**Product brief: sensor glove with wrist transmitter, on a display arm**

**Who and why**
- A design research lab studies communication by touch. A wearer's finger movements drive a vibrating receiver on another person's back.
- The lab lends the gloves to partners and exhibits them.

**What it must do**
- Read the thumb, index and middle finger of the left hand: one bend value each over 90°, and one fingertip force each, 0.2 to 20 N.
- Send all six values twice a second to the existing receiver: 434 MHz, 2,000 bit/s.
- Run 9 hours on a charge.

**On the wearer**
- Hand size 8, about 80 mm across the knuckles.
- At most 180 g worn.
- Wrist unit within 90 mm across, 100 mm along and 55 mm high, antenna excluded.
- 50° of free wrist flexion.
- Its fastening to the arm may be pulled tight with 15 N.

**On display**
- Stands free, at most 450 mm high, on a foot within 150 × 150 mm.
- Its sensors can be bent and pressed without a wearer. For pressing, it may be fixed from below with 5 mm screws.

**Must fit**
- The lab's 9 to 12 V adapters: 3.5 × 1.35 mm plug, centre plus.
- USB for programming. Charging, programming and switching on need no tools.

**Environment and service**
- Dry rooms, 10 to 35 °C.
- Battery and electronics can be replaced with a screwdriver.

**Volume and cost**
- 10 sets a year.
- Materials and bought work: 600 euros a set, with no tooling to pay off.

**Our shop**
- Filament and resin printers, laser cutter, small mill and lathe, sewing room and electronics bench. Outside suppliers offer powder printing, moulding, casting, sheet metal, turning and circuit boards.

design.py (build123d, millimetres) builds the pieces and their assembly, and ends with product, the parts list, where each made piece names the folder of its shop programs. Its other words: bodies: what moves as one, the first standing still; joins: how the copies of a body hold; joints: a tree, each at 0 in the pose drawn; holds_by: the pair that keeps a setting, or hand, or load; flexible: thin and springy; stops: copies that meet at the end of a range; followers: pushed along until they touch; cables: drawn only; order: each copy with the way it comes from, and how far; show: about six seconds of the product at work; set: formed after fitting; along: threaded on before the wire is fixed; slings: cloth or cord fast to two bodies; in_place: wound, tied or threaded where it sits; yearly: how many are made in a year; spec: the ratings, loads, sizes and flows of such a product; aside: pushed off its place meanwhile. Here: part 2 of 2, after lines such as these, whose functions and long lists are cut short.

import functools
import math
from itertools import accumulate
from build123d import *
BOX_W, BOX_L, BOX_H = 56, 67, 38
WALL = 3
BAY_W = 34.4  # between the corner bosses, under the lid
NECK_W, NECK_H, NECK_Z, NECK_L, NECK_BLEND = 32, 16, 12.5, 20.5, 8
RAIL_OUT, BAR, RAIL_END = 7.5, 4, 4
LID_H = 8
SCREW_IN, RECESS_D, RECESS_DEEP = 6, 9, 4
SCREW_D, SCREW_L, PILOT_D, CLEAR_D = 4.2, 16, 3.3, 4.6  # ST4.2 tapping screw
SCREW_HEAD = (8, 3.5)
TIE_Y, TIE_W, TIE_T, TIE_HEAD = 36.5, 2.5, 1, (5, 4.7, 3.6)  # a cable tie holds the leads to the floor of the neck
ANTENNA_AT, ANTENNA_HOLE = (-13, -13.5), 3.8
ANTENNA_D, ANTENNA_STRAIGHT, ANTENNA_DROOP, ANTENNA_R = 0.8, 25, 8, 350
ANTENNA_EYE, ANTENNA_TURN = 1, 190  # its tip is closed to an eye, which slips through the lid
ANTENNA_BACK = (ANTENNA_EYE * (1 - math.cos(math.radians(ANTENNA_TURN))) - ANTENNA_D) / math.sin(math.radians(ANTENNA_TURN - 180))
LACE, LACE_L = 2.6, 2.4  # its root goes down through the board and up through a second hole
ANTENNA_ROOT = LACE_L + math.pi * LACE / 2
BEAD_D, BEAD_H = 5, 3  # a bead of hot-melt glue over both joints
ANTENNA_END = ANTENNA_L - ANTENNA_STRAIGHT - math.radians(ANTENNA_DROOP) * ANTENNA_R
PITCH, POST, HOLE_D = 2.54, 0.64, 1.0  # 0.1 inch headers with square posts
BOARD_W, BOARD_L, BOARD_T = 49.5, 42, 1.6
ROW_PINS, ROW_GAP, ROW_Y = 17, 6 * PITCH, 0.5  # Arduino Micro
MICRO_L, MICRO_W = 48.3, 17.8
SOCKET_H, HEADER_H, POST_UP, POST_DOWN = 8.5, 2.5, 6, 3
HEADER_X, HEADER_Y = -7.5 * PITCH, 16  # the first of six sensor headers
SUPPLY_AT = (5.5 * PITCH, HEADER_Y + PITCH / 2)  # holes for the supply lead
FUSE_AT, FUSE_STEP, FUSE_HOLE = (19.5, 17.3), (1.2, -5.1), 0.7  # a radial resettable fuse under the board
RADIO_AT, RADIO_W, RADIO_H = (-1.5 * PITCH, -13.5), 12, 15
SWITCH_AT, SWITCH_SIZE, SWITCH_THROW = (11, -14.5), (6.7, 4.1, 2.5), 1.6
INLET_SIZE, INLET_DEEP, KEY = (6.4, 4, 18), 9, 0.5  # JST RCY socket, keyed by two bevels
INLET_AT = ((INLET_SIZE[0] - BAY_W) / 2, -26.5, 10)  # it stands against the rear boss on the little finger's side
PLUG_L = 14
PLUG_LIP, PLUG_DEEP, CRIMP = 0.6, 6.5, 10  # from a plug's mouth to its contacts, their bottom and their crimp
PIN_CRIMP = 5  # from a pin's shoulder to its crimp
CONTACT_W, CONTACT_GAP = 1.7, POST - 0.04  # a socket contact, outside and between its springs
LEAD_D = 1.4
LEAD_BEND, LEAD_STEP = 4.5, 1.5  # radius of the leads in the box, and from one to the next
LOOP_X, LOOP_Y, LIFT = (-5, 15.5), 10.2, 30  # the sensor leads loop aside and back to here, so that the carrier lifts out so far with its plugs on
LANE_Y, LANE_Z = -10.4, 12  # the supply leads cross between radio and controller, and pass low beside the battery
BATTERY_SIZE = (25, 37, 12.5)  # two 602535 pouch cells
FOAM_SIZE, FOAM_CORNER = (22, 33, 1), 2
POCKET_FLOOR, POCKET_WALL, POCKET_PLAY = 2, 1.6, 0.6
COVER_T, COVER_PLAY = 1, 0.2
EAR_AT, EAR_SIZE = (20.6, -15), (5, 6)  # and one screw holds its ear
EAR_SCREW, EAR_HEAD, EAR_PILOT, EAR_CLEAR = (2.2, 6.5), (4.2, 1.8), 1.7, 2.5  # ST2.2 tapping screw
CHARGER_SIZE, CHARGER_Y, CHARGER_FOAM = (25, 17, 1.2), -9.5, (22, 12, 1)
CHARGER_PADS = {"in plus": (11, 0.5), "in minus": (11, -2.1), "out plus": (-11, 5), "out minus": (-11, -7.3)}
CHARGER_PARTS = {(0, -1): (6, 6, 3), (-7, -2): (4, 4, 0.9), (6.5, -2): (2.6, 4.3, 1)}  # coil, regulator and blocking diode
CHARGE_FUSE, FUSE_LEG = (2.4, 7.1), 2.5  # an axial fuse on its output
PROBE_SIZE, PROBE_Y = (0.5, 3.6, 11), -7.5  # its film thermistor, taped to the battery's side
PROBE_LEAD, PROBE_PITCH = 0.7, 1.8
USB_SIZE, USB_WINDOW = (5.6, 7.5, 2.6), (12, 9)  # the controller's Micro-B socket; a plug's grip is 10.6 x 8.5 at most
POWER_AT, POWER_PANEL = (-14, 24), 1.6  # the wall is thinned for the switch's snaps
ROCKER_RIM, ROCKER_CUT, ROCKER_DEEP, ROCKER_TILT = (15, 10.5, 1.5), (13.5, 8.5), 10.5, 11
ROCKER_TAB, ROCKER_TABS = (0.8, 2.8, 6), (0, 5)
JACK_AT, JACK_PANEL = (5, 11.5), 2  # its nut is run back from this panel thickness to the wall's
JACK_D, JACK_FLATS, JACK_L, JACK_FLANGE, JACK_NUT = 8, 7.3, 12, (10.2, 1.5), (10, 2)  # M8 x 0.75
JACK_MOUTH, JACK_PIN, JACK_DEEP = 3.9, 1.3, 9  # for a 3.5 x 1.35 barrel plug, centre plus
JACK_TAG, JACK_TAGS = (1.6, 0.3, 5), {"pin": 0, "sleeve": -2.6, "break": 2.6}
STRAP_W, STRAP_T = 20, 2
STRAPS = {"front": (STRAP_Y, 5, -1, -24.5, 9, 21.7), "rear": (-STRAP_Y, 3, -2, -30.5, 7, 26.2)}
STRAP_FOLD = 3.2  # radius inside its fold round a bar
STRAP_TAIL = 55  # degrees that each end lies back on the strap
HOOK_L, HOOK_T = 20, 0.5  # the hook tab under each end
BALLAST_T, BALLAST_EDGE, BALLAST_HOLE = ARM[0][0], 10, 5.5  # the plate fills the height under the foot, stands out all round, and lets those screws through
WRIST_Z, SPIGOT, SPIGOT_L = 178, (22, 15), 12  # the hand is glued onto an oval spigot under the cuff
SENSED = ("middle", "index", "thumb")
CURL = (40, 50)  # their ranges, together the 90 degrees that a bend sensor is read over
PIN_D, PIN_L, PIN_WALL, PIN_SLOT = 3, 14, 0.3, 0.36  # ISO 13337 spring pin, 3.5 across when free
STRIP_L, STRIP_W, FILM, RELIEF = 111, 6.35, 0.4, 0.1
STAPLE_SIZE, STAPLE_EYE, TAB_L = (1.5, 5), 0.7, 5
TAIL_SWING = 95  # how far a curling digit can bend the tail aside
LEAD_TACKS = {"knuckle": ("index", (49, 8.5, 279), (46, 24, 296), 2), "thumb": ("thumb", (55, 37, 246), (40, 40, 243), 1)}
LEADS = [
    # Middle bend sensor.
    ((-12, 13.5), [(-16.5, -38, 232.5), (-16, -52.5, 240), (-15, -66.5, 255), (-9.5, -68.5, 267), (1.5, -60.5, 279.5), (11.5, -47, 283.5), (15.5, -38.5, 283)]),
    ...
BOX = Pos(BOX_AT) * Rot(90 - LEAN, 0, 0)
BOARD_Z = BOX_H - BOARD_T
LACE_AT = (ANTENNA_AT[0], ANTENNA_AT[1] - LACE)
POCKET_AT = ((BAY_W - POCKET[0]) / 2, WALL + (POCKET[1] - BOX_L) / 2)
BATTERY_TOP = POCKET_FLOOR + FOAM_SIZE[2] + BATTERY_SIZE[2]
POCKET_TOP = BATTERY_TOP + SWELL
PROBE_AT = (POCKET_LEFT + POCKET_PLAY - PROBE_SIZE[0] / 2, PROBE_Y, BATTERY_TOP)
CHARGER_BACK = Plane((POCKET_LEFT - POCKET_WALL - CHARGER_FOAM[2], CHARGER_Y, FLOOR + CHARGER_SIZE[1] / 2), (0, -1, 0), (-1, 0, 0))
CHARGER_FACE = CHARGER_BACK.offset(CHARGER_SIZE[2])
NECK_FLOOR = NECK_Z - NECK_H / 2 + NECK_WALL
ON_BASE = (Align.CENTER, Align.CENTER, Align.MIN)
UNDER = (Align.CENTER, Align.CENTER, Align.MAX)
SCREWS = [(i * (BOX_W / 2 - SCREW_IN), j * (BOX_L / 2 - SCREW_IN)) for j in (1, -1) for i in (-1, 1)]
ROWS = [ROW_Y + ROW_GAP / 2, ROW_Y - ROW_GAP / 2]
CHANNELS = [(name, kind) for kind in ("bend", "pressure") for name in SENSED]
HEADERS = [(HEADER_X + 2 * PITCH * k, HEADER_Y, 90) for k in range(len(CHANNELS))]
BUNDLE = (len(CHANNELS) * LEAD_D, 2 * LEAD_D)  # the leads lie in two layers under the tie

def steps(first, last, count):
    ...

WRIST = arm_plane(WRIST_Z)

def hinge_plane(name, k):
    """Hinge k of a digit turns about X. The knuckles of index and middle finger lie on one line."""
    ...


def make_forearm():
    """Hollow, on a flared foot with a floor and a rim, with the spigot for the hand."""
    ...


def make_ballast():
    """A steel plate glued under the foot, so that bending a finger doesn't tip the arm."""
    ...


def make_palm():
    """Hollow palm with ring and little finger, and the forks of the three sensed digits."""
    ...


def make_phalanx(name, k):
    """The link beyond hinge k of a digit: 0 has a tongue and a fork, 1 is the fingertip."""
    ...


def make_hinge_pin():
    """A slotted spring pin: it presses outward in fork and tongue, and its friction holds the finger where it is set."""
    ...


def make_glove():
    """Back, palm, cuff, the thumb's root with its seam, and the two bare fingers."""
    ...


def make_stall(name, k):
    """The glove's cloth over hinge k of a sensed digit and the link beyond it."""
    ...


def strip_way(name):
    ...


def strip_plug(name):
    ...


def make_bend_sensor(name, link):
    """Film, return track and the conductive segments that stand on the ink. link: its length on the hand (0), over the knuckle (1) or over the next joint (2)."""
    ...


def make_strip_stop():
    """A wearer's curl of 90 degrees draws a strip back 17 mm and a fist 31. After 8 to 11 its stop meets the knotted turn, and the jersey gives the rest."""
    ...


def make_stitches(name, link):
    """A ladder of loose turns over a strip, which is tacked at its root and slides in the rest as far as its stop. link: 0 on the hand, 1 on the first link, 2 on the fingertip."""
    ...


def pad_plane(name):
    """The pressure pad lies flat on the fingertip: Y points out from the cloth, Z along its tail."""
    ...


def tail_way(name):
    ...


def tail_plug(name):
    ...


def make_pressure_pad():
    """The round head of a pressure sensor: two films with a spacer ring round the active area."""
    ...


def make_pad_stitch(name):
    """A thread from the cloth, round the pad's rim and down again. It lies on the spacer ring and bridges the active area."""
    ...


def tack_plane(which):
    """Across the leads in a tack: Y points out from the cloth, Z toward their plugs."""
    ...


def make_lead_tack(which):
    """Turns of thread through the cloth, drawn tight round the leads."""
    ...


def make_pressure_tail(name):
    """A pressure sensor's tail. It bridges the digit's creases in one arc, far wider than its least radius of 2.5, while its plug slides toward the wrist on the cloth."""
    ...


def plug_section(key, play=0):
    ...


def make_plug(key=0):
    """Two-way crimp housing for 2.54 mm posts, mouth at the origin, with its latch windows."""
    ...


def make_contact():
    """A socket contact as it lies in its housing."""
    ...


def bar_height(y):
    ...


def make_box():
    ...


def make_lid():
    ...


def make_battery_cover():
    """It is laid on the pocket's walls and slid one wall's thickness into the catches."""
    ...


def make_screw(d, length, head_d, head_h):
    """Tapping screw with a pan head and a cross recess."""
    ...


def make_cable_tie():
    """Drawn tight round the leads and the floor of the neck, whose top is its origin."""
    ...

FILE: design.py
def strap_way(which):
    """The arcs of a strap's middle line from end to end, joined by straights: centre, radius, from and to in degrees. Each end goes round a bar and lies back on the strap."""
    x, z, flat, radius = STRAPS[which][2:]
    bar, loop = BOX_W / 2 + RAIL_OUT - BAR / 2, STRAP_FOLD + STRAP_T / 2
    under, over = radius + STRAP_T / 2, radius + 1.5 * STRAP_T + HOOK_T
    right, left = Vector(x + flat, z), Vector(x - flat, z)
    wheels = [(right, over), (Vector(bar, 0), loop), (right, -under), (left, -under), (Vector(-bar, 0), loop), (left, over)]
    ways = [math.degrees(math.atan2((q - p).Y, (q - p).X) - math.asin((s - r) / (q - p).length)) for (p, r), (q, s) in zip(wheels, wheels[1:])]
    ways = [90 - STRAP_TAIL, *ways, 270 + STRAP_TAIL]
    arcs = []
    for (centre, r), a, b in zip(wheels, ways, ways[1:]):
        turn = math.copysign(1, r)
        arcs.append((centre, abs(r), a - 90 * turn, a - 90 * turn + turn * (turn * (b - a) % 360)))
    return arcs


def strap_place(which):
    y, tilt = STRAPS[which][:2]
    return BOX * Pos(0, y, bar_height(y - STRAP_W / 2) / 2 + STRAP_W / 2 * math.tan(math.radians(tilt))) * Rot(90 + tilt, 0, 0)


def make_strap(which):
    with BuildPart() as strap:
        with BuildSketch():
            with BuildLine():
                sides = []
                for out in (STRAP_T / 2, -STRAP_T / 2):
                    arcs = [CenterArc(centre, r + out * math.copysign(1, b - a), a, b - a) for centre, r, a, b in strap_way(which)]
                    for one, other in zip(arcs, arcs[1:]):
                        Line(one @ 1, other @ 0)
                    sides.append((arcs[0] @ 0, arcs[-1] @ 1))
                for end in zip(*sides):
                    Line(*end)
            make_face()
        extrude(amount=STRAP_W / 2, both=True)
    return strap.part


def hook_arc(which):
    """Middle radius and angle of a hook tab."""
    r = STRAPS[which][-1] + STRAP_T + HOOK_T / 2
    return r, math.degrees(HOOK_L / r)


def hook_places(which):
    _, _, x, z, flat, _ = STRAPS[which]
    middle = STRAP_TAIL - hook_arc(which)[1] / 2
    return [strap_place(which) * Pos(x + side * flat, z) * Rot(0, 0, 90 - side * (90 + middle)) for side in (1, -1)]


def make_hook_tab(which):
    """Sewn under a strap's end, it grips the pile of the strap that the end is folded back on."""
    r, angle = hook_arc(which)
    with BuildPart() as tab:
        with BuildSketch(Plane.XZ.rotated((0, 0, -angle / 2))):
            with Locations((r, 0)):
                Rectangle(HOOK_T, STRAP_W)
        revolve(revolution_arc=angle)
    return tab.part


# ---------------------------------------------------------------- the electronics

def pin_row(count, x=0, y=0, turn=0):
    return [(Pos(x, y) * Rot(0, 0, turn) * Pos((k - (count - 1) / 2) * PITCH, 0)).position for k in range(count)]


def make_carrier():
    holes = [p for y in ROWS for p in pin_row(ROW_PINS, 0, y)] + [p for header in HEADERS for p in pin_row(2, *header)] + pin_row(4, *RADIO_AT) + pin_row(2, *SUPPLY_AT)
    with BuildPart() as board:
        with BuildSketch():
            Rectangle(BOARD_W, BOARD_L)
            with Locations(*holes, ANTENNA_AT, LACE_AT):
                Circle(HOLE_D / 2, mode=Mode.SUBTRACT)
            with Locations(FUSE_AT, Vector(FUSE_AT) + FUSE_STEP):
                Circle(FUSE_HOLE / 2, mode=Mode.SUBTRACT)
        extrude(amount=BOARD_T)
    return board.part


def make_header():
    """The body of a two-pin header, as it hangs under the board."""
    with BuildPart() as header:
        Box(2 * PITCH - 0.08, PITCH - 0.04, HEADER_H, align=UNDER)
        with Locations(pin_row(2)):
            Box(POST, POST, HEADER_H, align=UNDER, mode=Mode.SUBTRACT)
    return header.part


def make_post():
    with BuildPart() as post:
        with Locations((0, 0, POST_DOWN)):
            Box(POST, POST, POST_DOWN + HEADER_H + POST_UP, align=UNDER)
        chamfer(post.edges().filter_by(Axis.Z, reverse=True), 0.15)
    return post.part


def make_socket_strip():
    with BuildPart() as strip:
        Box(ROW_PINS * PITCH, PITCH - 0.04, SOCKET_H, align=UNDER)
        with Locations(pin_row(ROW_PINS)):
            Box(POST, POST / 2, POST_DOWN, align=ON_BASE)
            with Locations((0, 0, -SOCKET_H)):
                Box(CONTACT_GAP, CONTACT_GAP, PLUG_DEEP, align=ON_BASE, mode=Mode.SUBTRACT)
    return strip.part


def make_controller():
    """Arduino Micro, parts downward; its origin lies between the shoulders of its two headers."""
    with BuildPart() as micro:
        with GridLocations(0, ROW_GAP, 1, 2):
            Box(ROW_PINS * PITCH, PITCH - 0.04, HEADER_H, align=UNDER)
            with Locations(pin_row(ROW_PINS)):
                Box(POST, POST, POST_UP, align=ON_BASE)
        with Locations((0, 0, -HEADER_H)):
            Box(MICRO_L, MICRO_W, BOARD_T, align=UNDER)
        with Locations((0, 0, -HEADER_H - BOARD_T)):
            with Locations(((USB_SIZE[0] - MICRO_L) / 2, 0)):
                Box(*USB_SIZE, align=UNDER)  # Micro-B USB socket, with its mouth of 6.9 x 1.85
                with Locations((-1, 0, -USB_SIZE[2] / 2)):
                    Box(USB_SIZE[0], 6.9, 1.85, mode=Mode.SUBTRACT)
            Box(7, 7, 0.9, rotation=(0, 0, 45), align=UNDER)  # processor
            with Locations((13, 0)):
                Box(6, 6, 2.5, align=UNDER)  # reset button
                Cylinder(1.7, 3.6, align=UNDER)
            with Locations((MICRO_L / 2 - PITCH - 0.4, 0)):
                Box(2 * PITCH, 3 * PITCH, HEADER_H, align=UNDER)  # programming header, its posts clipped clear of the battery
                with GridLocations(PITCH, PITCH, 2, 3):
                    Box(POST, POST, HEADER_H + 1, align=UNDER)
    return micro.part


def make_transmitter():
    """Four-pin 434 MHz module that stands on its edge under the board."""
    with BuildPart() as radio:
        Box(4 * PITCH, PITCH - 0.04, HEADER_H, align=UNDER)
        with Locations(pin_row(4)):
            Box(POST, POST, POST_DOWN, align=ON_BASE)
        with Locations((0, 0, -HEADER_H)):
            Box(RADIO_W, 1, RADIO_H, align=UNDER)
        with BuildSketch(Plane.XZ):
            with Locations((0, -HEADER_H - RADIO_H / 2)):
                Circle(4.5)  # resonator can
        extrude(amount=3.8)
    return radio.part


def make_switch():
    length, width, height = SWITCH_SIZE
    with BuildPart() as switch:
        Box(length, width, height, align=ON_BASE)
        Box(length + 2.6, 0.7, 0.3, align=ON_BASE)
        with Locations((0, 0, height)):
            Box(1.5 + SWITCH_THROW, 1.6, 1, align=UNDER, mode=Mode.SUBTRACT)
    return switch.part


def make_slider():
    with BuildPart() as slider:
        Box(1.5, 1.5, 1.8, align=ON_BASE)
    return slider.part


def make_antenna(laced=True):
    """Its origin lies in the carrier's underside. It goes in with a straight root, which is then laced: a pull on the whip draws that against the laminate."""
    droop = Rot(ANTENNA_DROOP, 0, 0)
    with BuildPart() as antenna:
        with BuildLine(Plane.YZ) as wire:
            if laced:
                Line((-LACE, LACE_L), (-LACE, 0))
                CenterArc((-LACE / 2, 0), LACE / 2, 180, 180)
            stem = Line((0, 0 if laced else -ANTENNA_ROOT), (0, ANTENNA_STRAIGHT))
            bow = JernArc(stem @ 1, stem % 1, ANTENNA_R, ANTENNA_DROOP)
            whip = Line(bow @ 1, bow @ 1 + (bow % 1) * ANTENNA_END)
        with BuildLine(Plane(whip @ 1, (1, 0, 0), -Plane(droop).y_dir)) as tip:
            eye = CenterArc((ANTENNA_EYE, 0), ANTENNA_EYE, 180, -ANTENNA_TURN)
            Line(eye @ 1, eye @ 1 + (eye % 1) * ANTENNA_BACK)
        with BuildSketch(Plane.XY.offset(LACE_L if laced else -ANTENNA_ROOT)):
            with Locations((0, -LACE if laced else 0)):
                Circle(ANTENNA_D / 2)
        sweep(path=Wire([*wire.edges(), *tip.edges()]))
    return antenna.part


def make_bead():
    """Soft glue over the antenna's two joints, which keeps the whip's bending away from the solder."""
    with BuildPart() as bead:
        Cylinder(BEAD_D / 2, BEAD_H, align=ON_BASE)
        fillet(bead.edges().group_by(Axis.Z)[-1], BEAD_D / 2 - 0.5)
        with Locations((0, LACE / 2)):
            Cylinder(ANTENNA_D / 2, BEAD_H, align=ON_BASE, mode=Mode.SUBTRACT)
        with Locations((0, -LACE / 2)):
            Cylinder(ANTENNA_D / 2, LACE_L - BOARD_T, align=ON_BASE, mode=Mode.SUBTRACT)
    return bead.part


def make_battery():
    with BuildPart() as pack:
        Box(*BATTERY_SIZE, align=ON_BASE)
        fillet(pack.edges().filter_by(Axis.Y), 2)
    return pack.part


def make_foam(size):
    with BuildPart() as foam:
        with BuildSketch():
            RectangleRounded(*size[:2], FOAM_CORNER)
        extrude(amount=size[2])
    return foam.part


def make_charger():
    """Step-down charger module; its origin lies in the middle of its bare back."""
    with BuildPart() as charger:
        Box(*CHARGER_SIZE, align=ON_BASE)
        for place, size in CHARGER_PARTS.items():
            with Locations((*place, CHARGER_SIZE[2])):
                Box(*size, align=ON_BASE)
    return charger.part


def make_charge_fuse():
    """It lies on the charger along X, with one leg bent down to the pad at its origin."""
    d, length = CHARGE_FUSE
    with BuildPart() as fuse:
        with BuildSketch(Plane.YZ.offset(FUSE_LEG)):
            with Locations((0, d / 2)):
                Circle(d / 2)
        extrude(amount=length)
        fillet(fuse.edges().filter_by(GeomType.CIRCLE), d / 4)
        with Locations((-POST / 2, 0, d / 2)):
            Box(length + 2 * FUSE_LEG + POST / 2, POST, POST, align=(Align.MIN, Align.CENTER, Align.CENTER))
        Box(POST, POST, d / 2, align=ON_BASE)
    return fuse.part


def make_thermistor():
    """A film thermistor; its leads leave at its origin."""
    with BuildPart() as film:
        Box(*PROBE_SIZE, align=UNDER)
        fillet(film.edges().filter_by(Axis.X).group_by(Axis.Z)[0], PROBE_SIZE[1] / 3)
    return film.part


def make_supply_socket():
    """The red socket that takes the battery's plug, one way only."""
    mouth = Pos(0, 0, INLET_SIZE[2] - INLET_DEEP) * plug_section(KEY, 0.05)
    with BuildPart() as socket:
        Box(*INLET_SIZE, align=ON_BASE)
        extrude(mouth, INLET_DEEP, mode=Mode.SUBTRACT)
        with Locations(pin_row(2)):
            Box(CONTACT_W, CONTACT_W, INLET_SIZE[2] - INLET_DEEP, align=ON_BASE, mode=Mode.SUBTRACT)
    return socket.part


def make_supply_pin():
    """Its origin lies on the floor of the socket's mouth."""
    with BuildPart() as pin:
        Box(CONTACT_W, CONTACT_W, PIN_CRIMP, align=UNDER)
        Box(POST, POST, POST_UP, align=ON_BASE)
    return pin.part


def make_power_switch():
    """Housing of the snap-in rocker switch; its origin lies on the wall's outside."""
    (length, width), rim = ROCKER_CUT, ROCKER_RIM[2]
    with BuildPart() as housing:
        Box(*ROCKER_RIM, align=ON_BASE)
        fillet(housing.edges().filter_by(Axis.Z), 1)
        chamfer(housing.faces().sort_by(Axis.Z)[-1].edges(), 0.5)
        Box(length - 0.3, width - 0.3, ROCKER_DEEP, align=UNDER)
        with BuildSketch(Plane.XZ):  # snap wedges
            end = length / 2 - 0.2
            Polygon((end, -0.8), (end + 0.75, -2.4), (end, -0.65 * ROCKER_DEEP), align=None)
            mirror(about=Plane.YZ)
        extrude(amount=0.22 * width, both=True)
        with Locations((0, 0, -4)):  # well and pivots for the rocker
            Box(length - 2.3, width - 1.7, ROCKER_DEEP, align=ON_BASE, mode=Mode.SUBTRACT)
        with Locations((0, 0, rim / 2)):
            Cylinder(0.65, width - 0.8, rotation=(90, 0, 0), mode=Mode.SUBTRACT)
        with Locations([(x, 0, -ROCKER_DEEP) for x in ROCKER_TABS]):
            Box(*ROCKER_TAB, align=UNDER)
    return housing.part


def make_power_rocker():
    r, slope, top = ROCKER_CUT[0] / 2 - 1.3, math.tan(math.radians(ROCKER_TILT)), ROCKER_RIM[2] / 2 + 0.3
    pivot = Plane(Pos(0, 0, ROCKER_RIM[2] / 2) * Rot(0, -ROCKER_TILT, 0) * Rot(90, 0, 0))
    with BuildPart() as rocker:
        with BuildSketch(pivot):
            Circle(r)
            Polygon((0, top), (r, top + r * slope), (r, -2), (-r, -2), (-r, top + r * slope), align=None, mode=Mode.INTERSECT)
        extrude(amount=ROCKER_CUT[1] / 2 - 1, both=True)
        with Locations(pivot):
            Cylinder(0.6, ROCKER_CUT[1] - 0.9)
    return rocker.part


def make_charging_socket():
    """Its origin lies on the wall's outside; two flats keep it from turning."""
    with BuildPart() as socket:
        Cylinder(JACK_D / 2, JACK_L, align=UNDER)
        Box(JACK_D, JACK_FLATS, 2 * JACK_L, mode=Mode.INTERSECT)
        Cylinder(JACK_FLANGE[0] / 2, JACK_FLANGE[1], align=ON_BASE)
        chamfer(socket.edges().group_by(Axis.Z)[-1], 0.5)
        with Locations((0, 0, JACK_FLANGE[1])):
            Cylinder(JACK_MOUTH / 2, JACK_DEEP, align=UNDER, mode=Mode.SUBTRACT)
    return socket.part


def make_charging_contacts():
    """Centre pin and three solder tags."""
    with BuildPart() as metal:
        with Locations((0, 0, JACK_FLANGE[1] - JACK_DEEP)):
            Cylinder(JACK_PIN / 2, JACK_DEEP - 1, align=ON_BASE)
        fillet(metal.edges().group_by(Axis.Z)[-1], 0.3 * JACK_PIN)
        with Locations([(0, y, -JACK_L) for y in JACK_TAGS.values()]):
            Box(*JACK_TAG, align=UNDER)
    return metal.part


def make_charging_nut():
    with BuildPart() as nut:
        with BuildSketch(Plane.XY.offset(-JACK_PANEL)):
            RegularPolygon(JACK_NUT[0] / 2, 6, major_radius=False, rotation=30)
            Circle(JACK_D / 2 + 0.02, mode=Mode.SUBTRACT)
        extrude(amount=-JACK_NUT[1])
    return nut.part


POWER = BOX * Plane((-BOX_W / 2, *POWER_AT), (0, 0, 1), (-1, 0, 0)).location
JACK = BOX * Plane((-BOX_W / 2, *JACK_AT), (0, -1, 0), (-1, 0, 0)).location
CHARGER = BOX * CHARGER_BACK.location
CARRIER = BOX * Pos(0, 0, BOARD_Z)
SWITCH = CARRIER * Pos(*SWITCH_AT, BOARD_T)
INLET = BOX * Pos(INLET_AT)
BATTERY_PLUG = INLET * Pos(0, 0, INLET_SIZE[2] - INLET_DEEP)
HEADER_PLACES = [CARRIER * Pos(x, y) * Rot(0, 0, turn) for x, y, turn in HEADERS]
BOARD_PLUGS = [place * Pos(0, 0, -HEADER_H) * Rot(180, 0, 0) for place in HEADER_PLACES]


def spot(body, place, point, way):
    """A point of a cable, given in the frame of a place."""
    plane = Plane(place)
    return [body, list(plane.from_local_coords(point)), list((plane.from_local_coords(way) - plane.origin).normalized())]


def out_of_plug(body, place, side):
    """A lead's first two points: on its crimp, and where it leaves the housing."""
    return [spot(body, place, (side, 0, z), (0, 0, 1)) for z in (CRIMP, PLUG_L)]


def into_plug(body, place, side):
    return [spot(body, place, (side, 0, z), (0, 0, -1)) for z in (PLUG_L, CRIMP)]


def laid(*corners, bend=LEAD_BEND):
    """A lead's way in the box: straight from corner to corner, and round each with the radius bend."""
    points = [Vector(p) for p in corners]
    ways = [(q - p).normalized() for p, q in zip(points, points[1:])]
    rows = [(points[0], ways[0])]
    for corner, before, after in zip(points[1:], ways, ways[1:]):
        reach = bend * math.tan(math.radians(before.get_angle(after) / 2))
        rows += [(corner - before * reach, before), (corner + after * reach, after)]
    rows.append((points[-1], ways[-1]))
    return [spot("frame", BOX, *row) for row, last in zip(rows, [None, *rows]) if not last or (row[0] - last[0]).length > 0.3]


def sensor_lead(number):
    """From a board plug, back in a service loop, along the floor and under the tie, out through the neck and over the hand to a sensor's plug."""
    channel, layer = divmod(number, 2)
    (name, kind), ((mouth_x, mouth_z), loop) = CHANNELS[channel], LEADS[number]
    side, inner = PITCH * (0.5 - layer), LEAD_STEP * (1 - layer)
    x, y, z = HEADERS[channel][0], HEADER_Y + side, BOARD_Z - HEADER_H - PLUG_L
    tie = Vector(LEAD_D * (channel + 0.5) - BUNDLE[0] / 2, TIE_Y, NECK_FLOOR + BUNDLE[1] - LEAD_D * (layer + 0.5))
    high, aside, back = z - LEAD_BEND - inner, steps(*LOOP_X, len(CHANNELS) - 1)[channel], LOOP_Y + inner
    low = z - 3 * LEAD_BEND - 2 * LEAD_STEP + inner
    inside = [out_of_plug("frame", BOARD_PLUGS[channel], side)[0],
              *laid((x, y, z), (x, y, high), (aside, back, high), (aside, back, low), (aside, LOOP_Y + 2 * LEAD_BEND, low), (tie.X, BOX_L / 2 - WALL - 2, tie.Z), tie),
              spot("frame", BOX, (mouth_x, BOX_L / 2 + NECK_L, mouth_z), (0, 1, 0))]
    end = into_plug(plug_body(name, kind), sensor_plug(name, kind), side)
    tacked = {k: spot("frame", tack_plane(p[0]).location, (LEAD_D * (layer - 0.5), LEAD_D * (p[1] + 0.5), 0), (0, 0, 1)) for k, p in enumerate(loop) if p[0] in LEAD_TACKS}
    points = [Vector(p) for p in (inside[-1][1], *(tacked[k][1] if k in tacked else p for k, p in enumerate(loop)), end[0][1])]
    free = [tacked.get(k) or ["frame", list(q), list(((q - p).normalized() + (r - q).normalized()).normalized())] for k, (p, q, r) in enumerate(zip(points, points[1:], points[2:]))]
    return {"d": LEAD_D, "finish": "white plastic", "through": inside + free + end}


def supply_leads():
    """The battery's own pair to its plug; from the red socket to power switch and charger; from the charging socket to the charger; and to the carrier, with slack to lift it out."""
    (x, y, z), r, half = INLET_AT, LEAD_BEND, PITCH / 2
    plug_top, beside = z + INLET_SIZE[2] - INLET_DEEP + PLUG_L, (BAY_W / 2 + POCKET_WALL + BOX_W / 2 - WALL) / 2
    tab_x, tag_x, outer = ROCKER_DEEP + ROCKER_TAB[2] / 2 - BOX_W / 2, JACK_L + JACK_TAG[2] / 2 - BOX_W / 2, WALL + LEAD_D - BOX_W / 2
    feed, switched = (POWER_AT[1] + at for at in ROCKER_TABS)
    pad = {name: CHARGER_FACE.from_local_coords((*at, LEAD_D / 2)) for name, at in CHARGER_PADS.items()}
    fuse = CHARGER_FACE.from_local_coords(Vector(CHARGER_PADS["out plus"]) + (CHARGE_FUSE[1] + 2 * FUSE_LEG, 0, CHARGE_FUSE[0] / 2))
    clear = CHARGER_FACE.origin.X - CHARGER_PARTS[0, -1][2] - LEAD_D  # outside the charger's coil
    from_socket = lambda side, *corners: [spot("frame", BATTERY_PLUG, (side, 0, -PIN_CRIMP), (0, 0, -1)), *laid((x + side, y, z), *corners)]

    def from_battery(side):
        rise, over = x + 3 * r - side, plug_top + r + half - side
        return laid((rise, y, BATTERY_TOP), (rise, y, over), (x + side, y, over), (x + side, y, plug_top)) + into_plug("frame", BATTERY_PLUG, side)[1:]

    def from_jack(tag, end):
        """Bowed out toward the wall, so that it can be soldered with the charger held at the box's rim."""
        height, start = JACK_AT[1] + JACK_TAGS[tag], JACK_AT[0] - JACK_D / 2 - 2
        return laid((tag_x - 1, JACK_AT[0], height), (tag_x - 1, start, height), (outer, start - r, height), (outer, end.Y + 2 * r - 1, height), end + (0, 3, 0), end)

    def to_carrier(side, height):
        out, hole = beside + side, SUPPLY_AT[0] + side
        return (out, LANE_Y, height), (out, LANE_Y, LANE_Z), (out, LOOP_Y + 1, LANE_Z), (hole, SUPPLY_AT[1], LANE_Z), (hole, SUPPLY_AT[1], BOARD_Z)

    riser, back, contact = y + 2 * r - 1, y + r, JACK_AT[1] + JACK_TAGS["break"]
    red = [from_battery(half),
           from_socket(half, (x + half, y, z - r), (clear, riser, z - r), (clear, riser, z + r), (tab_x - 1.5, POWER_AT[0], feed - r), (tab_x - 1.5, POWER_AT[0], feed)),
           from_jack("pin", pad["in plus"]),
           laid(fuse, (fuse.X, back, fuse.Z), (fuse.X, back, fuse.Z + 2 * r), (fuse.X, POWER_AT[0], feed + LEAD_D / 2)),
           laid((tab_x + 2, POWER_AT[0] - 1, switched), (tab_x + 2, LANE_Y, switched), *to_carrier(half, switched))]
    black = [from_battery(-half),
             from_socket(-half, (x - half, y, pad["out minus"].Z), pad["out minus"]),
             from_jack("sleeve", pad["in minus"]),
             laid((tag_x - 1.5, JACK_AT[0], contact), (tag_x - 1.5, 0, contact), (clear + 0.5, LANE_Y, contact), (clear + 0.5, LANE_Y, feed), *to_carrier(-half, feed))]
    return [{"d": LEAD_D, "finish": f"{colour} plastic", "through": through} for colour, leads in (("red", red), ("black", black)) for through in leads]


def thermistor_lead(side):
    """Over the pocket's wall to a pad at the charger's upper edge."""
    (x, y, z), pad = Vector(PROBE_AT) + (0, side * PROBE_PITCH / 2, 0), CHARGER_FACE.from_local_coords((0, CHARGER_SIZE[1] / 2 - 1, PROBE_LEAD / 2))
    bend = (x - pad.X) / 2
    over = pad.Z + 1.5 + bend
    return {"d": PROBE_LEAD, "finish": "black plastic", "through": laid((x, y, z), (x, y, over), (pad.X, y, over), (pad.X, y, pad.Z), bend=bend)}


def sensor_plug(name, kind):
    return (strip_plug if kind == "bend" else tail_plug)(name)


def plug_body(name, kind):
    return f"{name} tail" if kind == "pressure" else "frame"

if __name__ == "__main__":
    pin, pad, stop, socket = make_hinge_pin(), make_pressure_pad(), make_strip_stop(), make_socket_strip()
    screw = make_screw(SCREW_D, SCREW_L, *SCREW_HEAD)
    plug, contact, header, post = make_plug(), make_contact(), make_header(), make_post()
    front_hook, rear_hook, supply_pin = make_hook_tab("front"), make_hook_tab("rear"), make_supply_pin()
    assembly = Compound(children=[
        Location() * make_forearm(),  # Forearm-1
        Location() * make_ballast(),  # Ballast-1
        Location() * make_palm(),  # Palm-1
        Location() * make_phalanx("middle", 0),  # Middle link-1
        Location() * make_phalanx("middle", 1),  # Middle tip-1
        Location() * make_phalanx("index", 0),  # Index link-1
        Location() * make_phalanx("index", 1),  # Index tip-1
        Location() * make_phalanx("thumb", 0),  # Thumb link-1
        Location() * make_phalanx("thumb", 1),  # Thumb tip-1
        *[hinge_plane(name, k).location * Rot(0, 90, 0) * pin for name in SENSED for k in (0, 1)],  # Hinge pin
        Location() * make_glove(),  # Glove-1
        Location() * make_stall("middle", 0),  # Glove middle root-1
        Location() * make_stall("middle", 1),  # Glove middle tip-1
        Location() * make_stall("index", 0),  # Glove index root-1
        Location() * make_stall("index", 1),  # Glove index tip-1
        Location() * make_stall("thumb", 0),  # Glove thumb root-1
        Location() * make_stall("thumb", 1),  # Glove thumb tip-1
        Location() * make_bend_sensor("middle", 0),  # Middle bend sensor base-1
        Location() * make_bend_sensor("middle", 1),  # Middle bend sensor root-1
        Location() * make_bend_sensor("middle", 2),  # Middle bend sensor tip-1
        Location() * make_bend_sensor("index", 0),  # Index bend sensor base-1
        Location() * make_bend_sensor("index", 1),  # Index bend sensor root-1
        Location() * make_bend_sensor("index", 2),  # Index bend sensor tip-1
        Location() * make_bend_sensor("thumb", 0),  # Thumb bend sensor base-1
        Location() * make_bend_sensor("thumb", 1),  # Thumb bend sensor root-1
        Location() * make_bend_sensor("thumb", 2),  # Thumb bend sensor tip-1
        *[strip_way(name).at(0).location * stop for name in SENSED],  # Strip stop
        Location() * make_stitches("middle", 0),  # Middle hand stitches-1
        Location() * make_stitches("middle", 1),  # Middle root stitches-1
        Location() * make_stitches("middle", 2),  # Middle tip stitches-1
        Location() * make_stitches("index", 0),  # Index hand stitches-1
        Location() * make_stitches("index", 1),  # Index root stitches-1
        Location() * make_stitches("index", 2),  # Index tip stitches-1
        Location() * make_stitches("thumb", 0),  # Thumb hand stitches-1
        Location() * make_stitches("thumb", 1),  # Thumb root stitches-1
        Location() * make_stitches("thumb", 2),  # Thumb tip stitches-1
        *[pad_plane(name).location * pad for name in SENSED],  # Pressure sensor
        Location() * make_pad_stitch("middle"),  # Middle pad stitch-1
        Location() * make_pad_stitch("index"),  # Index pad stitch-1
        Location() * make_pad_stitch("thumb"),  # Thumb pad stitch-1
        tack_plane("knuckle").location * make_lead_tack("knuckle"),  # Knuckle lead tack-1
        tack_plane("thumb").location * make_lead_tack("thumb"),  # Thumb lead tack-1
        Location() * make_pressure_tail("middle"),  # Middle pressure tail-1
        Location() * make_pressure_tail("index"),  # Index pressure tail-1
        Location() * make_pressure_tail("thumb"),  # Thumb pressure tail-1
        *[sensor_plug(*channel) * plug for channel in CHANNELS],  # Sensor plug
        *[sensor_plug(*channel) * Pos(p) * contact for channel in CHANNELS for p in pin_row(2)],  # Sensor contact
        BOX * make_box(),  # Box-1
        BOX * Pos(0, 0, BOX_H) * make_lid(),  # Lid-1
        *[BOX * Pos(x, y, BOX_H + LID_H - RECESS_DEEP) * screw for x, y in SCREWS],  # Lid screw
        strap_place("front") * make_strap("front"),  # Front strap-1
        strap_place("rear") * make_strap("rear"),  # Rear strap-1
        *[place * front_hook for place in hook_places("front")],  # Front hook tab
        *[place * rear_hook for place in hook_places("rear")],  # Rear hook tab
        BOX * Pos(0, TIE_Y, NECK_FLOOR) * make_cable_tie(),  # Cable tie-1
        CARRIER * make_carrier(),  # Carrier board-1
        *[place * header for place in HEADER_PLACES],  # Header
        *[place * Pos(p) * post for place in HEADER_PLACES for p in pin_row(2)],  # Header post
        *[place * plug for place in BOARD_PLUGS],  # Board plug
        *[place * Pos(p) * contact for place in BOARD_PLUGS for p in pin_row(2)],  # Board contact
        *[CARRIER * Pos(0, y) * socket for y in ROWS],  # Socket strip
        CARRIER * Pos(0, ROW_Y, -SOCKET_H) * make_controller(),  # Controller-1
        CARRIER * Pos(*RADIO_AT) * make_transmitter(),  # Transmitter-1
        SWITCH * make_switch(),  # Send switch-1
        SWITCH * Pos(-SWITCH_THROW / 2, 0, SWITCH_SIZE[2] - 1) * make_slider(),  # Send slider-1
        CARRIER * Pos(ANTENNA_AT) * make_antenna(),  # Antenna-1
        CARRIER * Pos(ANTENNA_AT) * Pos(0, -LACE / 2, BOARD_T) * make_bead(),  # Antenna bead-1
        POWER * make_power_switch(),  # Power switch-1
        POWER * make_power_rocker(),  # Power rocker-1
        JACK * make_charging_socket(),  # Charging socket-1
        JACK * make_charging_contacts(),  # Charging contacts-1
        JACK * Pos(0, 0, JACK_PANEL - WALL) * make_charging_nut(),  # Charging nut-1
        CHARGER * Pos(0, 0, -CHARGER_FOAM[2]) * make_foam(CHARGER_FOAM),  # Charger pad-1
        CHARGER * make_charger(),  # Charger-1
        CHARGER * Pos(*CHARGER_PADS["out plus"], CHARGER_SIZE[2]) * make_charge_fuse(),  # Charge fuse-1
        BOX * Pos(PROBE_AT) * make_thermistor(),  # Thermistor-1
        BOX * Pos(*POCKET_AT, POCKET_FLOOR) * make_foam(FOAM_SIZE),  # Battery pad-1
        BOX * Pos(*POCKET_AT, POCKET_FLOOR + FOAM_SIZE[2]) * make_battery(),  # Battery-1
        BOX * Pos(0, 0, POCKET_TOP) * make_battery_cover(),  # Battery cover-1
        BOX * Pos(*EAR_AT, POCKET_TOP + COVER_T) * make_screw(*EAR_SCREW, *EAR_HEAD),  # Cover screw-1
        BATTERY_PLUG * make_plug(KEY),  # Battery plug-1
        *[BATTERY_PLUG * Pos(p) * contact for p in pin_row(2)],  # Battery contact
        INLET * make_supply_socket(),  # Supply socket-1
        *[BATTERY_PLUG * Pos(p) * supply_pin for p in pin_row(2)],  # Supply pin
    ])


def copies(piece, count):
    return [f"{piece}-{k + 1}" for k in range(count)]


def digit(name):
    """All that product lists for one sensed digit."""
    number, big = SENSED.index(name) + 1, name.capitalize()
    link, tip, pins = f"{big} link-1", f"{big} tip-1", [f"Hinge pin-{2 * number - k}" for k in (1, 0)]
    stalls = [f"Glove {name} {part}-1" for part in ("root", "tip")]
    strips = [f"{big} bend sensor {part}-1" for part in ("base", "root", "tip")]
    threads = [f"{big} {part} stitches-1" for part in ("hand", "root", "tip")]
    pad, tail, stitch, stop = f"Pressure sensor-{number}", f"{big} pressure tail-1", f"{big} pad stitch-1", f"Strip stop-{number}"
    plugs = [[f"Sensor plug-{k}", f"Sensor contact-{2 * k - 1}", f"Sensor contact-{2 * k}"] for k in (number, number + len(SENSED))]
    root = tail_way(name).at(0)
    chain, bones = ["frame", f"{name} link", f"{name} tip"], ["Palm-1", link, tip]
    strip = {"bought": f"flex sensor 4.5 inch, 10 kilohm ({name})", "material": "PET", "finish": "#8c5a32 plastic", "flexible": True, "grams": 0.2}
    force = {"bought": "force-sensing resistor FSR 402, 0.2 to 20 N", "material": "PET", "flexible": True, "grams": 0.15}
    return {
        "pieces": {
            f"{big} link": {"folder": f"{name}_link", **RED}, f"{big} tip": {"folder": f"{name}_tip", **RED},
            **{copy[:-2]: {**COTTON, "grams": 0.4} for copy in stalls},
            **{copy[:-2]: strip for copy in strips},
            **{copy[:-2]: sewing_thread(4 * number - 3 + k) for k, copy in enumerate([*threads, stitch])},
            "Pressure sensor": {**force, "finish": "black plastic"},
            tail[:-2]: {**force, "finish": "#9ba38c plastic"},
        },
        "bodies": {
            chain[1]: [link, pins[1], stalls[0], strips[1], threads[1]],
            chain[2]: [tip, stalls[1], strips[2], stop, threads[2], pad, stitch],
            f"{name} tail": [tail, *plugs[1]],
        },
        "joints": [{"name": f"{name} {joint}", "type": "hinge", "on": chain[k], "moves": chain[k + 1], "at": list(hinge_plane(name, k).origin), "axis": list(-hinge_plane(name, k).x_dir),
                    "range": [0, CURL[k]], "holds_by": [pins[k], bones[k + 1]]} for k, joint in enumerate(("knuckle", "joint"))]
        + [{"name": f"{name} tail", "type": "hinge", "on": chain[2], "moves": f"{name} tail", "at": list(root.origin), "axis": list(-root.x_dir), "range": [0, TAIL_SWING], "flexes": tail}],
        "followers": [{"joint": f"{name} tail", "between": [plugs[1][0], stalls[0], "Glove-1"], "toward": -1}],
        "stops": [{"joint": f"{name} {joint}", "at": at, "between": bones[k:k + 2]} for k, joint in enumerate(("knuckle", "joint")) for at in (0, CURL[k])],
        "slings": [[soft[k], *chain[k:k + 2]] for soft in (stalls, strips[1:]) for k in (0, 1)],
        "joins": [*([pins[k], bones[k], "press"] for k in (0, 1)),
                  *([stalls[k], bones[k + 1], "rests"] for k in (0, 1)),  # the jersey clings by its stretch
                  *([thread, cloth, "sew"] for thread, cloth in zip(threads, ["Glove-1", *stalls])),
                  *([thread, film, "sew"] for thread, film in (*zip(threads, strips), *zip(threads, strips[1:]))),  # only tack and stop hold the strip lengthwise
                  [stop, strips[2], "glue"],
                  [pad, stalls[1], "sew"], [stitch, pad, "sew"], [stitch, stalls[1], "sew"],
                  *([contact, film, "press"] for plug, film in zip(plugs, (strips[0], tail)) for contact in plug[1:])],
        "hand": [step for k in (0, 1) for step in ({"put": [bones[k + 1]], "from": list(hinge_plane(name, k).z_dir), "travel": 15},
                                                   {"put": [pins[k]], "from": list(hinge_plane(name, k).x_dir), "travel": 45})],
        "stalls": stalls,
        "sewing": [{"group": f"{name} strip", "steps": [{"put": strips}, {"put": [stop], "in_place": "poured"}]},
                   {"put": [f"@{name} strip"], "from": list(strip_way(name).at(STRIP_L / 2).y_dir), "travel": 20},
                   {"put": threads, "in_place": "threaded"},
                   {"put": [pad, tail], "from": list(pad_plane(name).y_dir), "travel": 10},
                   {"put": [stitch], "in_place": "threaded"}],
        "plugging": [{"put": plug, "from": list(Plane(place(name)).z_dir), "travel": TAB_L + 1} for plug, place in zip(plugs, (strip_plug, tail_plug))],
    }


RED = {"material": "PA12", "finish": "#a81410 paint"}
WHITE = {"material": "PLA", "finish": "white plastic"}
COTTON = {"bought": "white cotton jersey glove, left, size 8", "material": "fabric", "finish": "#ece2e4 fabric"}
HOUSING = {"bought": "crimp housing 1x2, 2.54 mm pitch, with two sockets", "material": "PA6", "finish": "black plastic", "grams": 0.15}
PIN_STRIP = {"bought": "male header strip, two posts at 2.54 mm", "material": "PBT-GF30", "finish": "black plastic", "grams": 0.04}
TINNED = {"material": "brass C260", "finish": "tin", "grams": 0.05}
RCY = {"material": "PA6", "finish": "red plastic", "grams": 0.3}
RCY_PLUG, RCY_SOCKET = ({**RCY, "bought": f"JST RCY two-pole {half}, keyed, 3 A"} for half in ("plug", "socket"))
TAPE = {"material": "fabric", "finish": "#efe8e6 fabric"}
FOAM_TAPE = {"material": "foam", "finish": "black foam"}
SLIDE = {"bought": "slide switch SPST, surface mount 6.7 x 4.1, 24 V 25 mA", "material": "PA6"}
ROCKER_SWITCH = {"bought": "rectangular rocker switch 15 x 10.5, cut-out 13.5 x 8.5, 1-pole, 3 A", "material": "pa66", "finish": "black plastic"}
BARREL_SOCKET = {"bought": "DC barrel socket, panel 3.5 x 1.35, M8, 12 V 1 A", "material": "brass, nickel-plated", "finish": "nickel"}
sewing_thread = lambda run: {"bought": f"cotton sewing thread, run {run}", "material": "fabric", "finish": "white fabric", "grams": 0.02}
jack_thread = lambda male, first, last: [{"male": male, "d": JACK_D, "pitch": 0.75, "from": [0, 0, first], "to": [0, 0, last]}]
POSTS, CONTACTS = (copies(piece, 2 * len(HEADERS)) for piece in ("Header post", "Board contact"))
TACKS = [f"{which.capitalize()} lead tack-1" for which in LEAD_TACKS]
THREE = [digit(name) for name in SENSED]
of_digits = lambda key: [entry for one in THREE for entry in one[key]]
OUT, IN = list(Plane(BOX).z_dir), list(-Plane(BOX).z_dir)
FAR, NEAR = list(-Plane(BOX).x_dir), list(Plane(BOX).x_dir)
times = lambda way, length: list(Vector(way) * length)
curled = lambda name, part: {f"{name} knuckle": CURL[0] * part, f"{name} joint": CURL[1] * part}

product = {
    "name": "Sensor glove with wrist transmitter",
    "yearly": 10,
    "pieces": {
        "Forearm": {"folder": "forearm", **RED},
        "Ballast": {"folder": "ballast", "material": "stainless steel", "finish": "stainless steel"},
        "Palm": {"folder": "palm", **RED},
        "Hinge pin": {"bought": f"slotted spring pin ISO 13337 {PIN_D} x {PIN_L}, light duty, 3.5 kN", "material": "spring steel", "finish": "oiled spring steel", "grams": 0.3, "flexible": True},
        "Glove": {**COTTON, "grams": 9},
        **{piece: entry for one in THREE for piece, entry in one["pieces"].items()},
        "Strip stop": {"bought": "clear epoxy resin, one drop", "material": "resin", "finish": "clear", "grams": 0.01},
        **{copy[:-2]: sewing_thread(4 * len(SENSED) + 1 + k) for k, copy in enumerate(TACKS)},
        "Sensor plug": HOUSING, "Sensor contact": {**HOUSING, **TINNED},
        "Board plug": HOUSING, "Board contact": {**HOUSING, **TINNED},
        "Box": {"folder": "box", **WHITE},
        "Lid": {"folder": "lid", **WHITE},
        "Lid screw": {"bought": f"TAPPING {SCREW_D}x{SCREW_L}", "finish": "stainless steel"},
        # The straps are tape with loop pile on both faces, the tabs hook tape; both simply bend round the arm and need no forming
        "Front strap": {"folder": "front_strap", **TAPE}, "Front hook tab": {"folder": "front_hook_tab", **TAPE},
        "Rear strap": {"folder": "rear_strap", **TAPE}, "Rear hook tab": {"folder": "rear_hook_tab", **TAPE},
        "Cable tie": {"bought": "cable tie 2.5 x 100, nylon, 80 N", "material": "pa66", "finish": "natural white nylon", "grams": 0.3, "flexible": True},
        "Carrier board": {"folder": "carrier_board", "material": "FR4", "finish": "copper"},
        "Header": PIN_STRIP, "Header post": {**PIN_STRIP, **TINNED},
        "Socket strip": {"bought": "female header strip, seventeen sockets at 2.54 mm", "material": "PBT-GF30", "finish": "black plastic", "grams": 1.5},
        "Controller": {"bought": "Arduino Micro module, 7 to 12 V in, 5 V out", "material": "FR4", "finish": "#0f6a82 plastic", "grams": 7},
        "Transmitter": {"bought": "radio transmitter module TWS-BS-3, 434 MHz, 5 V 8 mA", "material": "FR4", "finish": "green plastic", "grams": 1.5},
        "Send switch": {**SLIDE, "finish": "black plastic", "grams": 0.12},
        "Send slider": {**SLIDE, "finish": "orange plastic", "grams": 0.005},
        "Antenna": {"folder": "antenna", "material": "copper", "finish": "#74321f paint", "set": True},  # the wire is sold enamelled
        "Antenna bead": {"bought": "hot-melt glue, EVA", "material": "TPE", "finish": "#c9bfa6 plastic", "grams": 0.05},
        "Power switch": {**ROCKER_SWITCH, "grams": 1.4}, "Power rocker": {**ROCKER_SWITCH, "grams": 0.5},
        "Charging socket": {**BARREL_SOCKET, "material": "pa6, glass-filled", "finish": "black plastic", "grams": 0.79, "threads": jack_thread(True, -JACK_L, 0)},
        "Charging contacts": {**BARREL_SOCKET, "grams": 0.18},
        "Charging nut": {**BARREL_SOCKET, "grams": 0.62, "threads": jack_thread(False, -JACK_PANEL - JACK_NUT[1], -JACK_PANEL)},
        "Charger": {"bought": "lithium charger module for two cells, step-down, 9 to 18 V in, 8.4 V out, set to 0.25 A, with blocking diode and thermistor input", "material": "FR4", "finish": "blue plastic", "grams": 2},
        "Charge fuse": {"bought": "axial fuse 2.4 x 7.1, fast, 0.5 A", "material": "PBT-GF30", "finish": "green plastic", "grams": 0.2},
        "Thermistor": {"bought": "film thermistor, NTC 10 kilohm, with leads", "material": "PET", "finish": "yellow plastic", "grams": 0.05},
        "Charger pad": {"folder": "charger_pad", **FOAM_TAPE},
        "Battery pad": {"folder": "battery_pad", **FOAM_TAPE},
        "Battery cover": {"folder": "battery_cover", **WHITE},
        "Cover screw": {"bought": f"TAPPING {EAR_SCREW[0]}x{EAR_SCREW[1]}", "finish": "stainless steel"},
        "Battery": {"bought": "lithium polymer battery pack 2S of 602535 cells, 7.4 V 500 mAh, with balancing protection board", "material": "PET", "finish": "#9aa0a8 plastic", "grams": 21},
        "Battery plug": RCY_PLUG, "Battery contact": {**RCY_PLUG, **TINNED},
        "Supply socket": RCY_SOCKET, "Supply pin": {**RCY_SOCKET, **TINNED},
    },
    "bodies": {"frame": ["Forearm-1"], **{body: held for one in THREE for body, held in one["bodies"].items()}, "slider": ["Send slider-1"], "rocker": ["Power rocker-1"]},
    "joints": [*of_digits("joints"),
               {"name": "power", "type": "hinge", "on": "frame", "moves": "rocker", "at": list((POWER * Pos(0, 0, ROCKER_RIM[2] / 2)).position), "axis": list(Plane(POWER).y_dir), "range": [0, 2 * ROCKER_TILT], "holds_by": ["Power switch-1", "Power rocker-1"]},
               {"name": "send", "type": "slide", "on": "frame", "moves": "slider", "at": list(SWITCH.position), "axis": [1, 0, 0], "range": [0, SWITCH_THROW], "holds_by": ["Send switch-1", "Send slider-1"]}],
    "stops": of_digits("stops"),
    "slings": of_digits("slings"),
    "followers": of_digits("followers"),
    "joins": [
        ["Ballast-1", "Forearm-1", "glue"],
        ["Palm-1", "Forearm-1", "glue"], ["Glove-1", "Palm-1", "rests"],  # the glove is worn, and its cuff is under a strap
        *of_digits("joins"),
        *([copy, "Glove-1", "sew"] for copy in TACKS),
        *([tab, f"{which} strap-1", "sew"] for which in ("Front", "Rear") for tab in copies(f"{which} hook tab", 2)),
        # The straps are closed by their hook tabs, not knotted
        *([band, "Box-1", "tie"] for band in ("Front strap-1", "Rear strap-1", "Cable tie-1")),
        ["Front strap-1", "Glove-1", "tie"], ["Rear strap-1", "Forearm-1", "tie"],
        *([part, "Carrier board-1", "solder"] for part in (*POSTS, *copies("Socket strip", 2), "Transmitter-1", "Send switch-1", "Antenna-1")),
        *([contact, post, "press"] for contact, post in zip(CONTACTS, POSTS)),
        *(["Controller-1", socket, "press"] for socket in copies("Socket strip", 2)),
        ["Battery pad-1", "Box-1", "glue"], ["Battery-1", "Battery pad-1", "glue"], ["Thermistor-1", "Battery-1", "glue"],
        ["Charger pad-1", "Box-1", "glue"], ["Charger-1", "Charger pad-1", "glue"], ["Charge fuse-1", "Charger-1", "solder"],
        ["Antenna bead-1", "Carrier board-1", "glue"], ["Antenna bead-1", "Antenna-1", "glue"],
        ["Power switch-1", "Box-1", "snap"], ["Supply socket-1", "Box-1", "glue"],
        *([contact, pin, "press"] for contact, pin in zip(copies("Battery contact", 2), copies("Supply pin", 2))),
    ],
    # 7.4 V, 50 mA: battery, by the red plug and socket, the power switch and a 0.5 A resettable fuse, to the controller's VIN; back by the charging socket's break contact and the charger's common minus.
    # 9 to 12 V, 0.3 A at most: a mains adapter, by the charging socket's pin and sleeve, to the charger's input and nowhere else. Its plug opens the break contact, so the glove is off meanwhile.
    # The charger's diode blocks a reversed adapter, and keeps the battery off the open pin.
    # 8.4 V, 0.25 A: the charger, at constant current and then constant voltage, by a 0.5 A fuse and the power switch's feed tab, to the battery. It loses 0.3 W, and its thermistor stops it outside 0 to 45 C.
    # 5 V from USB, through the window: programming and calibration with the lid on. The red plug is parted only to change the battery.
    # 5 V, 45 mA: the controller's regulator, to its processor, the six dividers, the transmitter and the lamp.
    # Bend sensors of middle finger, index and thumb: white pairs and board plugs 1 to 3, to A0 to A2, over 22 kilohms.
    # Pressure sensors of the same: white pairs and board plugs 4 to 6, to A3 to A5, over 10 kilohms.
    # The send switch pulls D2 low; D3 keys the transmitter. There is no motor, brake or stop button.
    "cables": [*(sensor_lead(number) for number in range(len(LEADS))), *supply_leads(), *(thermistor_lead(side) for side in (-1, 1))],
    "order": [
        {"put": ["Forearm-1"]},
        {"put": ["Ballast-1"], "from": [0, 0, -1], "travel": BALLAST_T},
        {"put": ["Palm-1"], "from": list(WRIST.z_dir), "travel": SPIGOT_L + 5},
        *of_digits("hand"),
        {"put": ["Glove-1", *of_digits("stalls")], "along": "Palm-1"},  # drawn on over all five digits at once
        *of_digits("sewing"),
        {"group": "transmitter", "steps": [
            {"put": ["Box-1"]},
            # Switch, sockets and charger have their leads soldered on, and go in before the battery.
            {"put": ["Charging socket-1", "Charging contacts-1"], "from": FAR, "travel": 20},
            # The nut goes over the tags while the socket still stands a little out of the wall.
            {"put": ["Charging nut-1"], "path": [times(NEAR, 11), times(OUT, 35)], "aside": {copy: times(FAR, 4) for copy in ("Charging socket-1", "Charging contacts-1")}},
            {"group": "charger", "steps": [{"put": ["Charger-1"]}, {"put": ["Charge fuse-1"], "from": FAR, "travel": 5}, {"put": ["Charger pad-1"], "from": NEAR, "travel": 5}]},
            {"put": ["@charger"], "path": [times(FAR, 1), times(OUT, 40)]},
            {"put": ["Power switch-1", "Power rocker-1"], "from": FAR, "travel": 20},
            {"put": ["Supply socket-1", *copies("Supply pin", 2)], "from": OUT, "travel": 30},
            {"put": ["Battery pad-1"], "from": OUT, "travel": 40},
            {"put": ["Battery-1"], "from": OUT, "travel": 40},
            {"put": ["Thermistor-1"], "from": OUT, "travel": 35},
            {"put": ["Battery cover-1"], "path": [times(NEAR, POCKET_WALL), times(OUT, 25)]},
            {"put": ["Cover screw-1"], "from": OUT, "travel": 30},
            {"group": "carrier", "steps": [
                {"put": ["Carrier board-1"]},
                {"put": ["Send switch-1", "Send slider-1"], "from": OUT, "travel": 10},
                {"put": [*copies("Header", len(HEADERS)), *POSTS, *copies("Socket strip", 2), "Transmitter-1"], "from": IN, "travel": 10},
                {"put": ["Antenna-1"], "from": OUT, "travel": 10},
                {"put": ["Antenna bead-1"], "in_place": "poured"},
                {"put": ["Controller-1"], "from": IN, "travel": 15},
                {"put": [*copies("Board plug", len(HEADERS)), *CONTACTS], "from": IN, "travel": 15}]},
            # The sensor leads are fed in through the neck and plugged on with the carrier held above the box; their slack folds under it as it goes in.
            {"put": ["@carrier"], "from": OUT, "travel": LIFT},
            {"put": ["Cable tie-1"], "in_place": "tied"},
            {"put": ["Battery plug-1", *copies("Battery contact", 2)], "from": OUT, "travel": 20},
            {"put": ["Lid-1"], "along": "Antenna-1"},
            {"put": copies("Lid screw", 4), "from": OUT, "travel": 25}]},
        {"put": ["@transmitter"], "from": OUT, "travel": 40},
        *(step for which in ("Front", "Rear") for step in (
            {"group": f"{which} band", "steps": [{"put": [f"{which} strap-1"]}, {"put": copies(f"{which} hook tab", 2), "from": list(Plane(strap_place(which.lower())).z_dir), "travel": STRAP_W + 1}]},
            {"put": [f"@{which} band"], "in_place": "wound"})),
        *of_digits("plugging"),
        {"put": TACKS, "in_place": "tied"},
    ],
    "show": [
        {"move": {"power": 2 * ROCKER_TILT}, "seconds": 0.4},
        {"move": curled("index", 1), "seconds": 1.2},
        {"move": curled("middle", 1), "seconds": 1.2},
        {"move": {**curled("index", 0), **curled("middle", 0)}, "seconds": 1.2},
        {"move": curled("thumb", 1), "seconds": 1.2},
        {"move": curled("thumb", 0), "seconds": 1.2},
    ],
    "spec": {
        "grams": 3070,
        "volts": 7.4, "watts": 0.37, "run_hours": 9,
        "loads": [*({"on": f"Pressure sensor-{k + 1}", "newtons": 20, "way": list(-pad_plane(name).y_dir)} for k, name in enumerate(SENSED)),
                  # A strap drawn tight with 15 N pulls on its bar with both legs.
                  *({"on": "Box-1", "newtons": 30, "way": IN, "at": list((BOX * Pos(BOX_W / 2 + RAIL_OUT - BAR / 2, y, bar_height(y))).position)} for y, *_ in STRAPS.values())],
    },
}
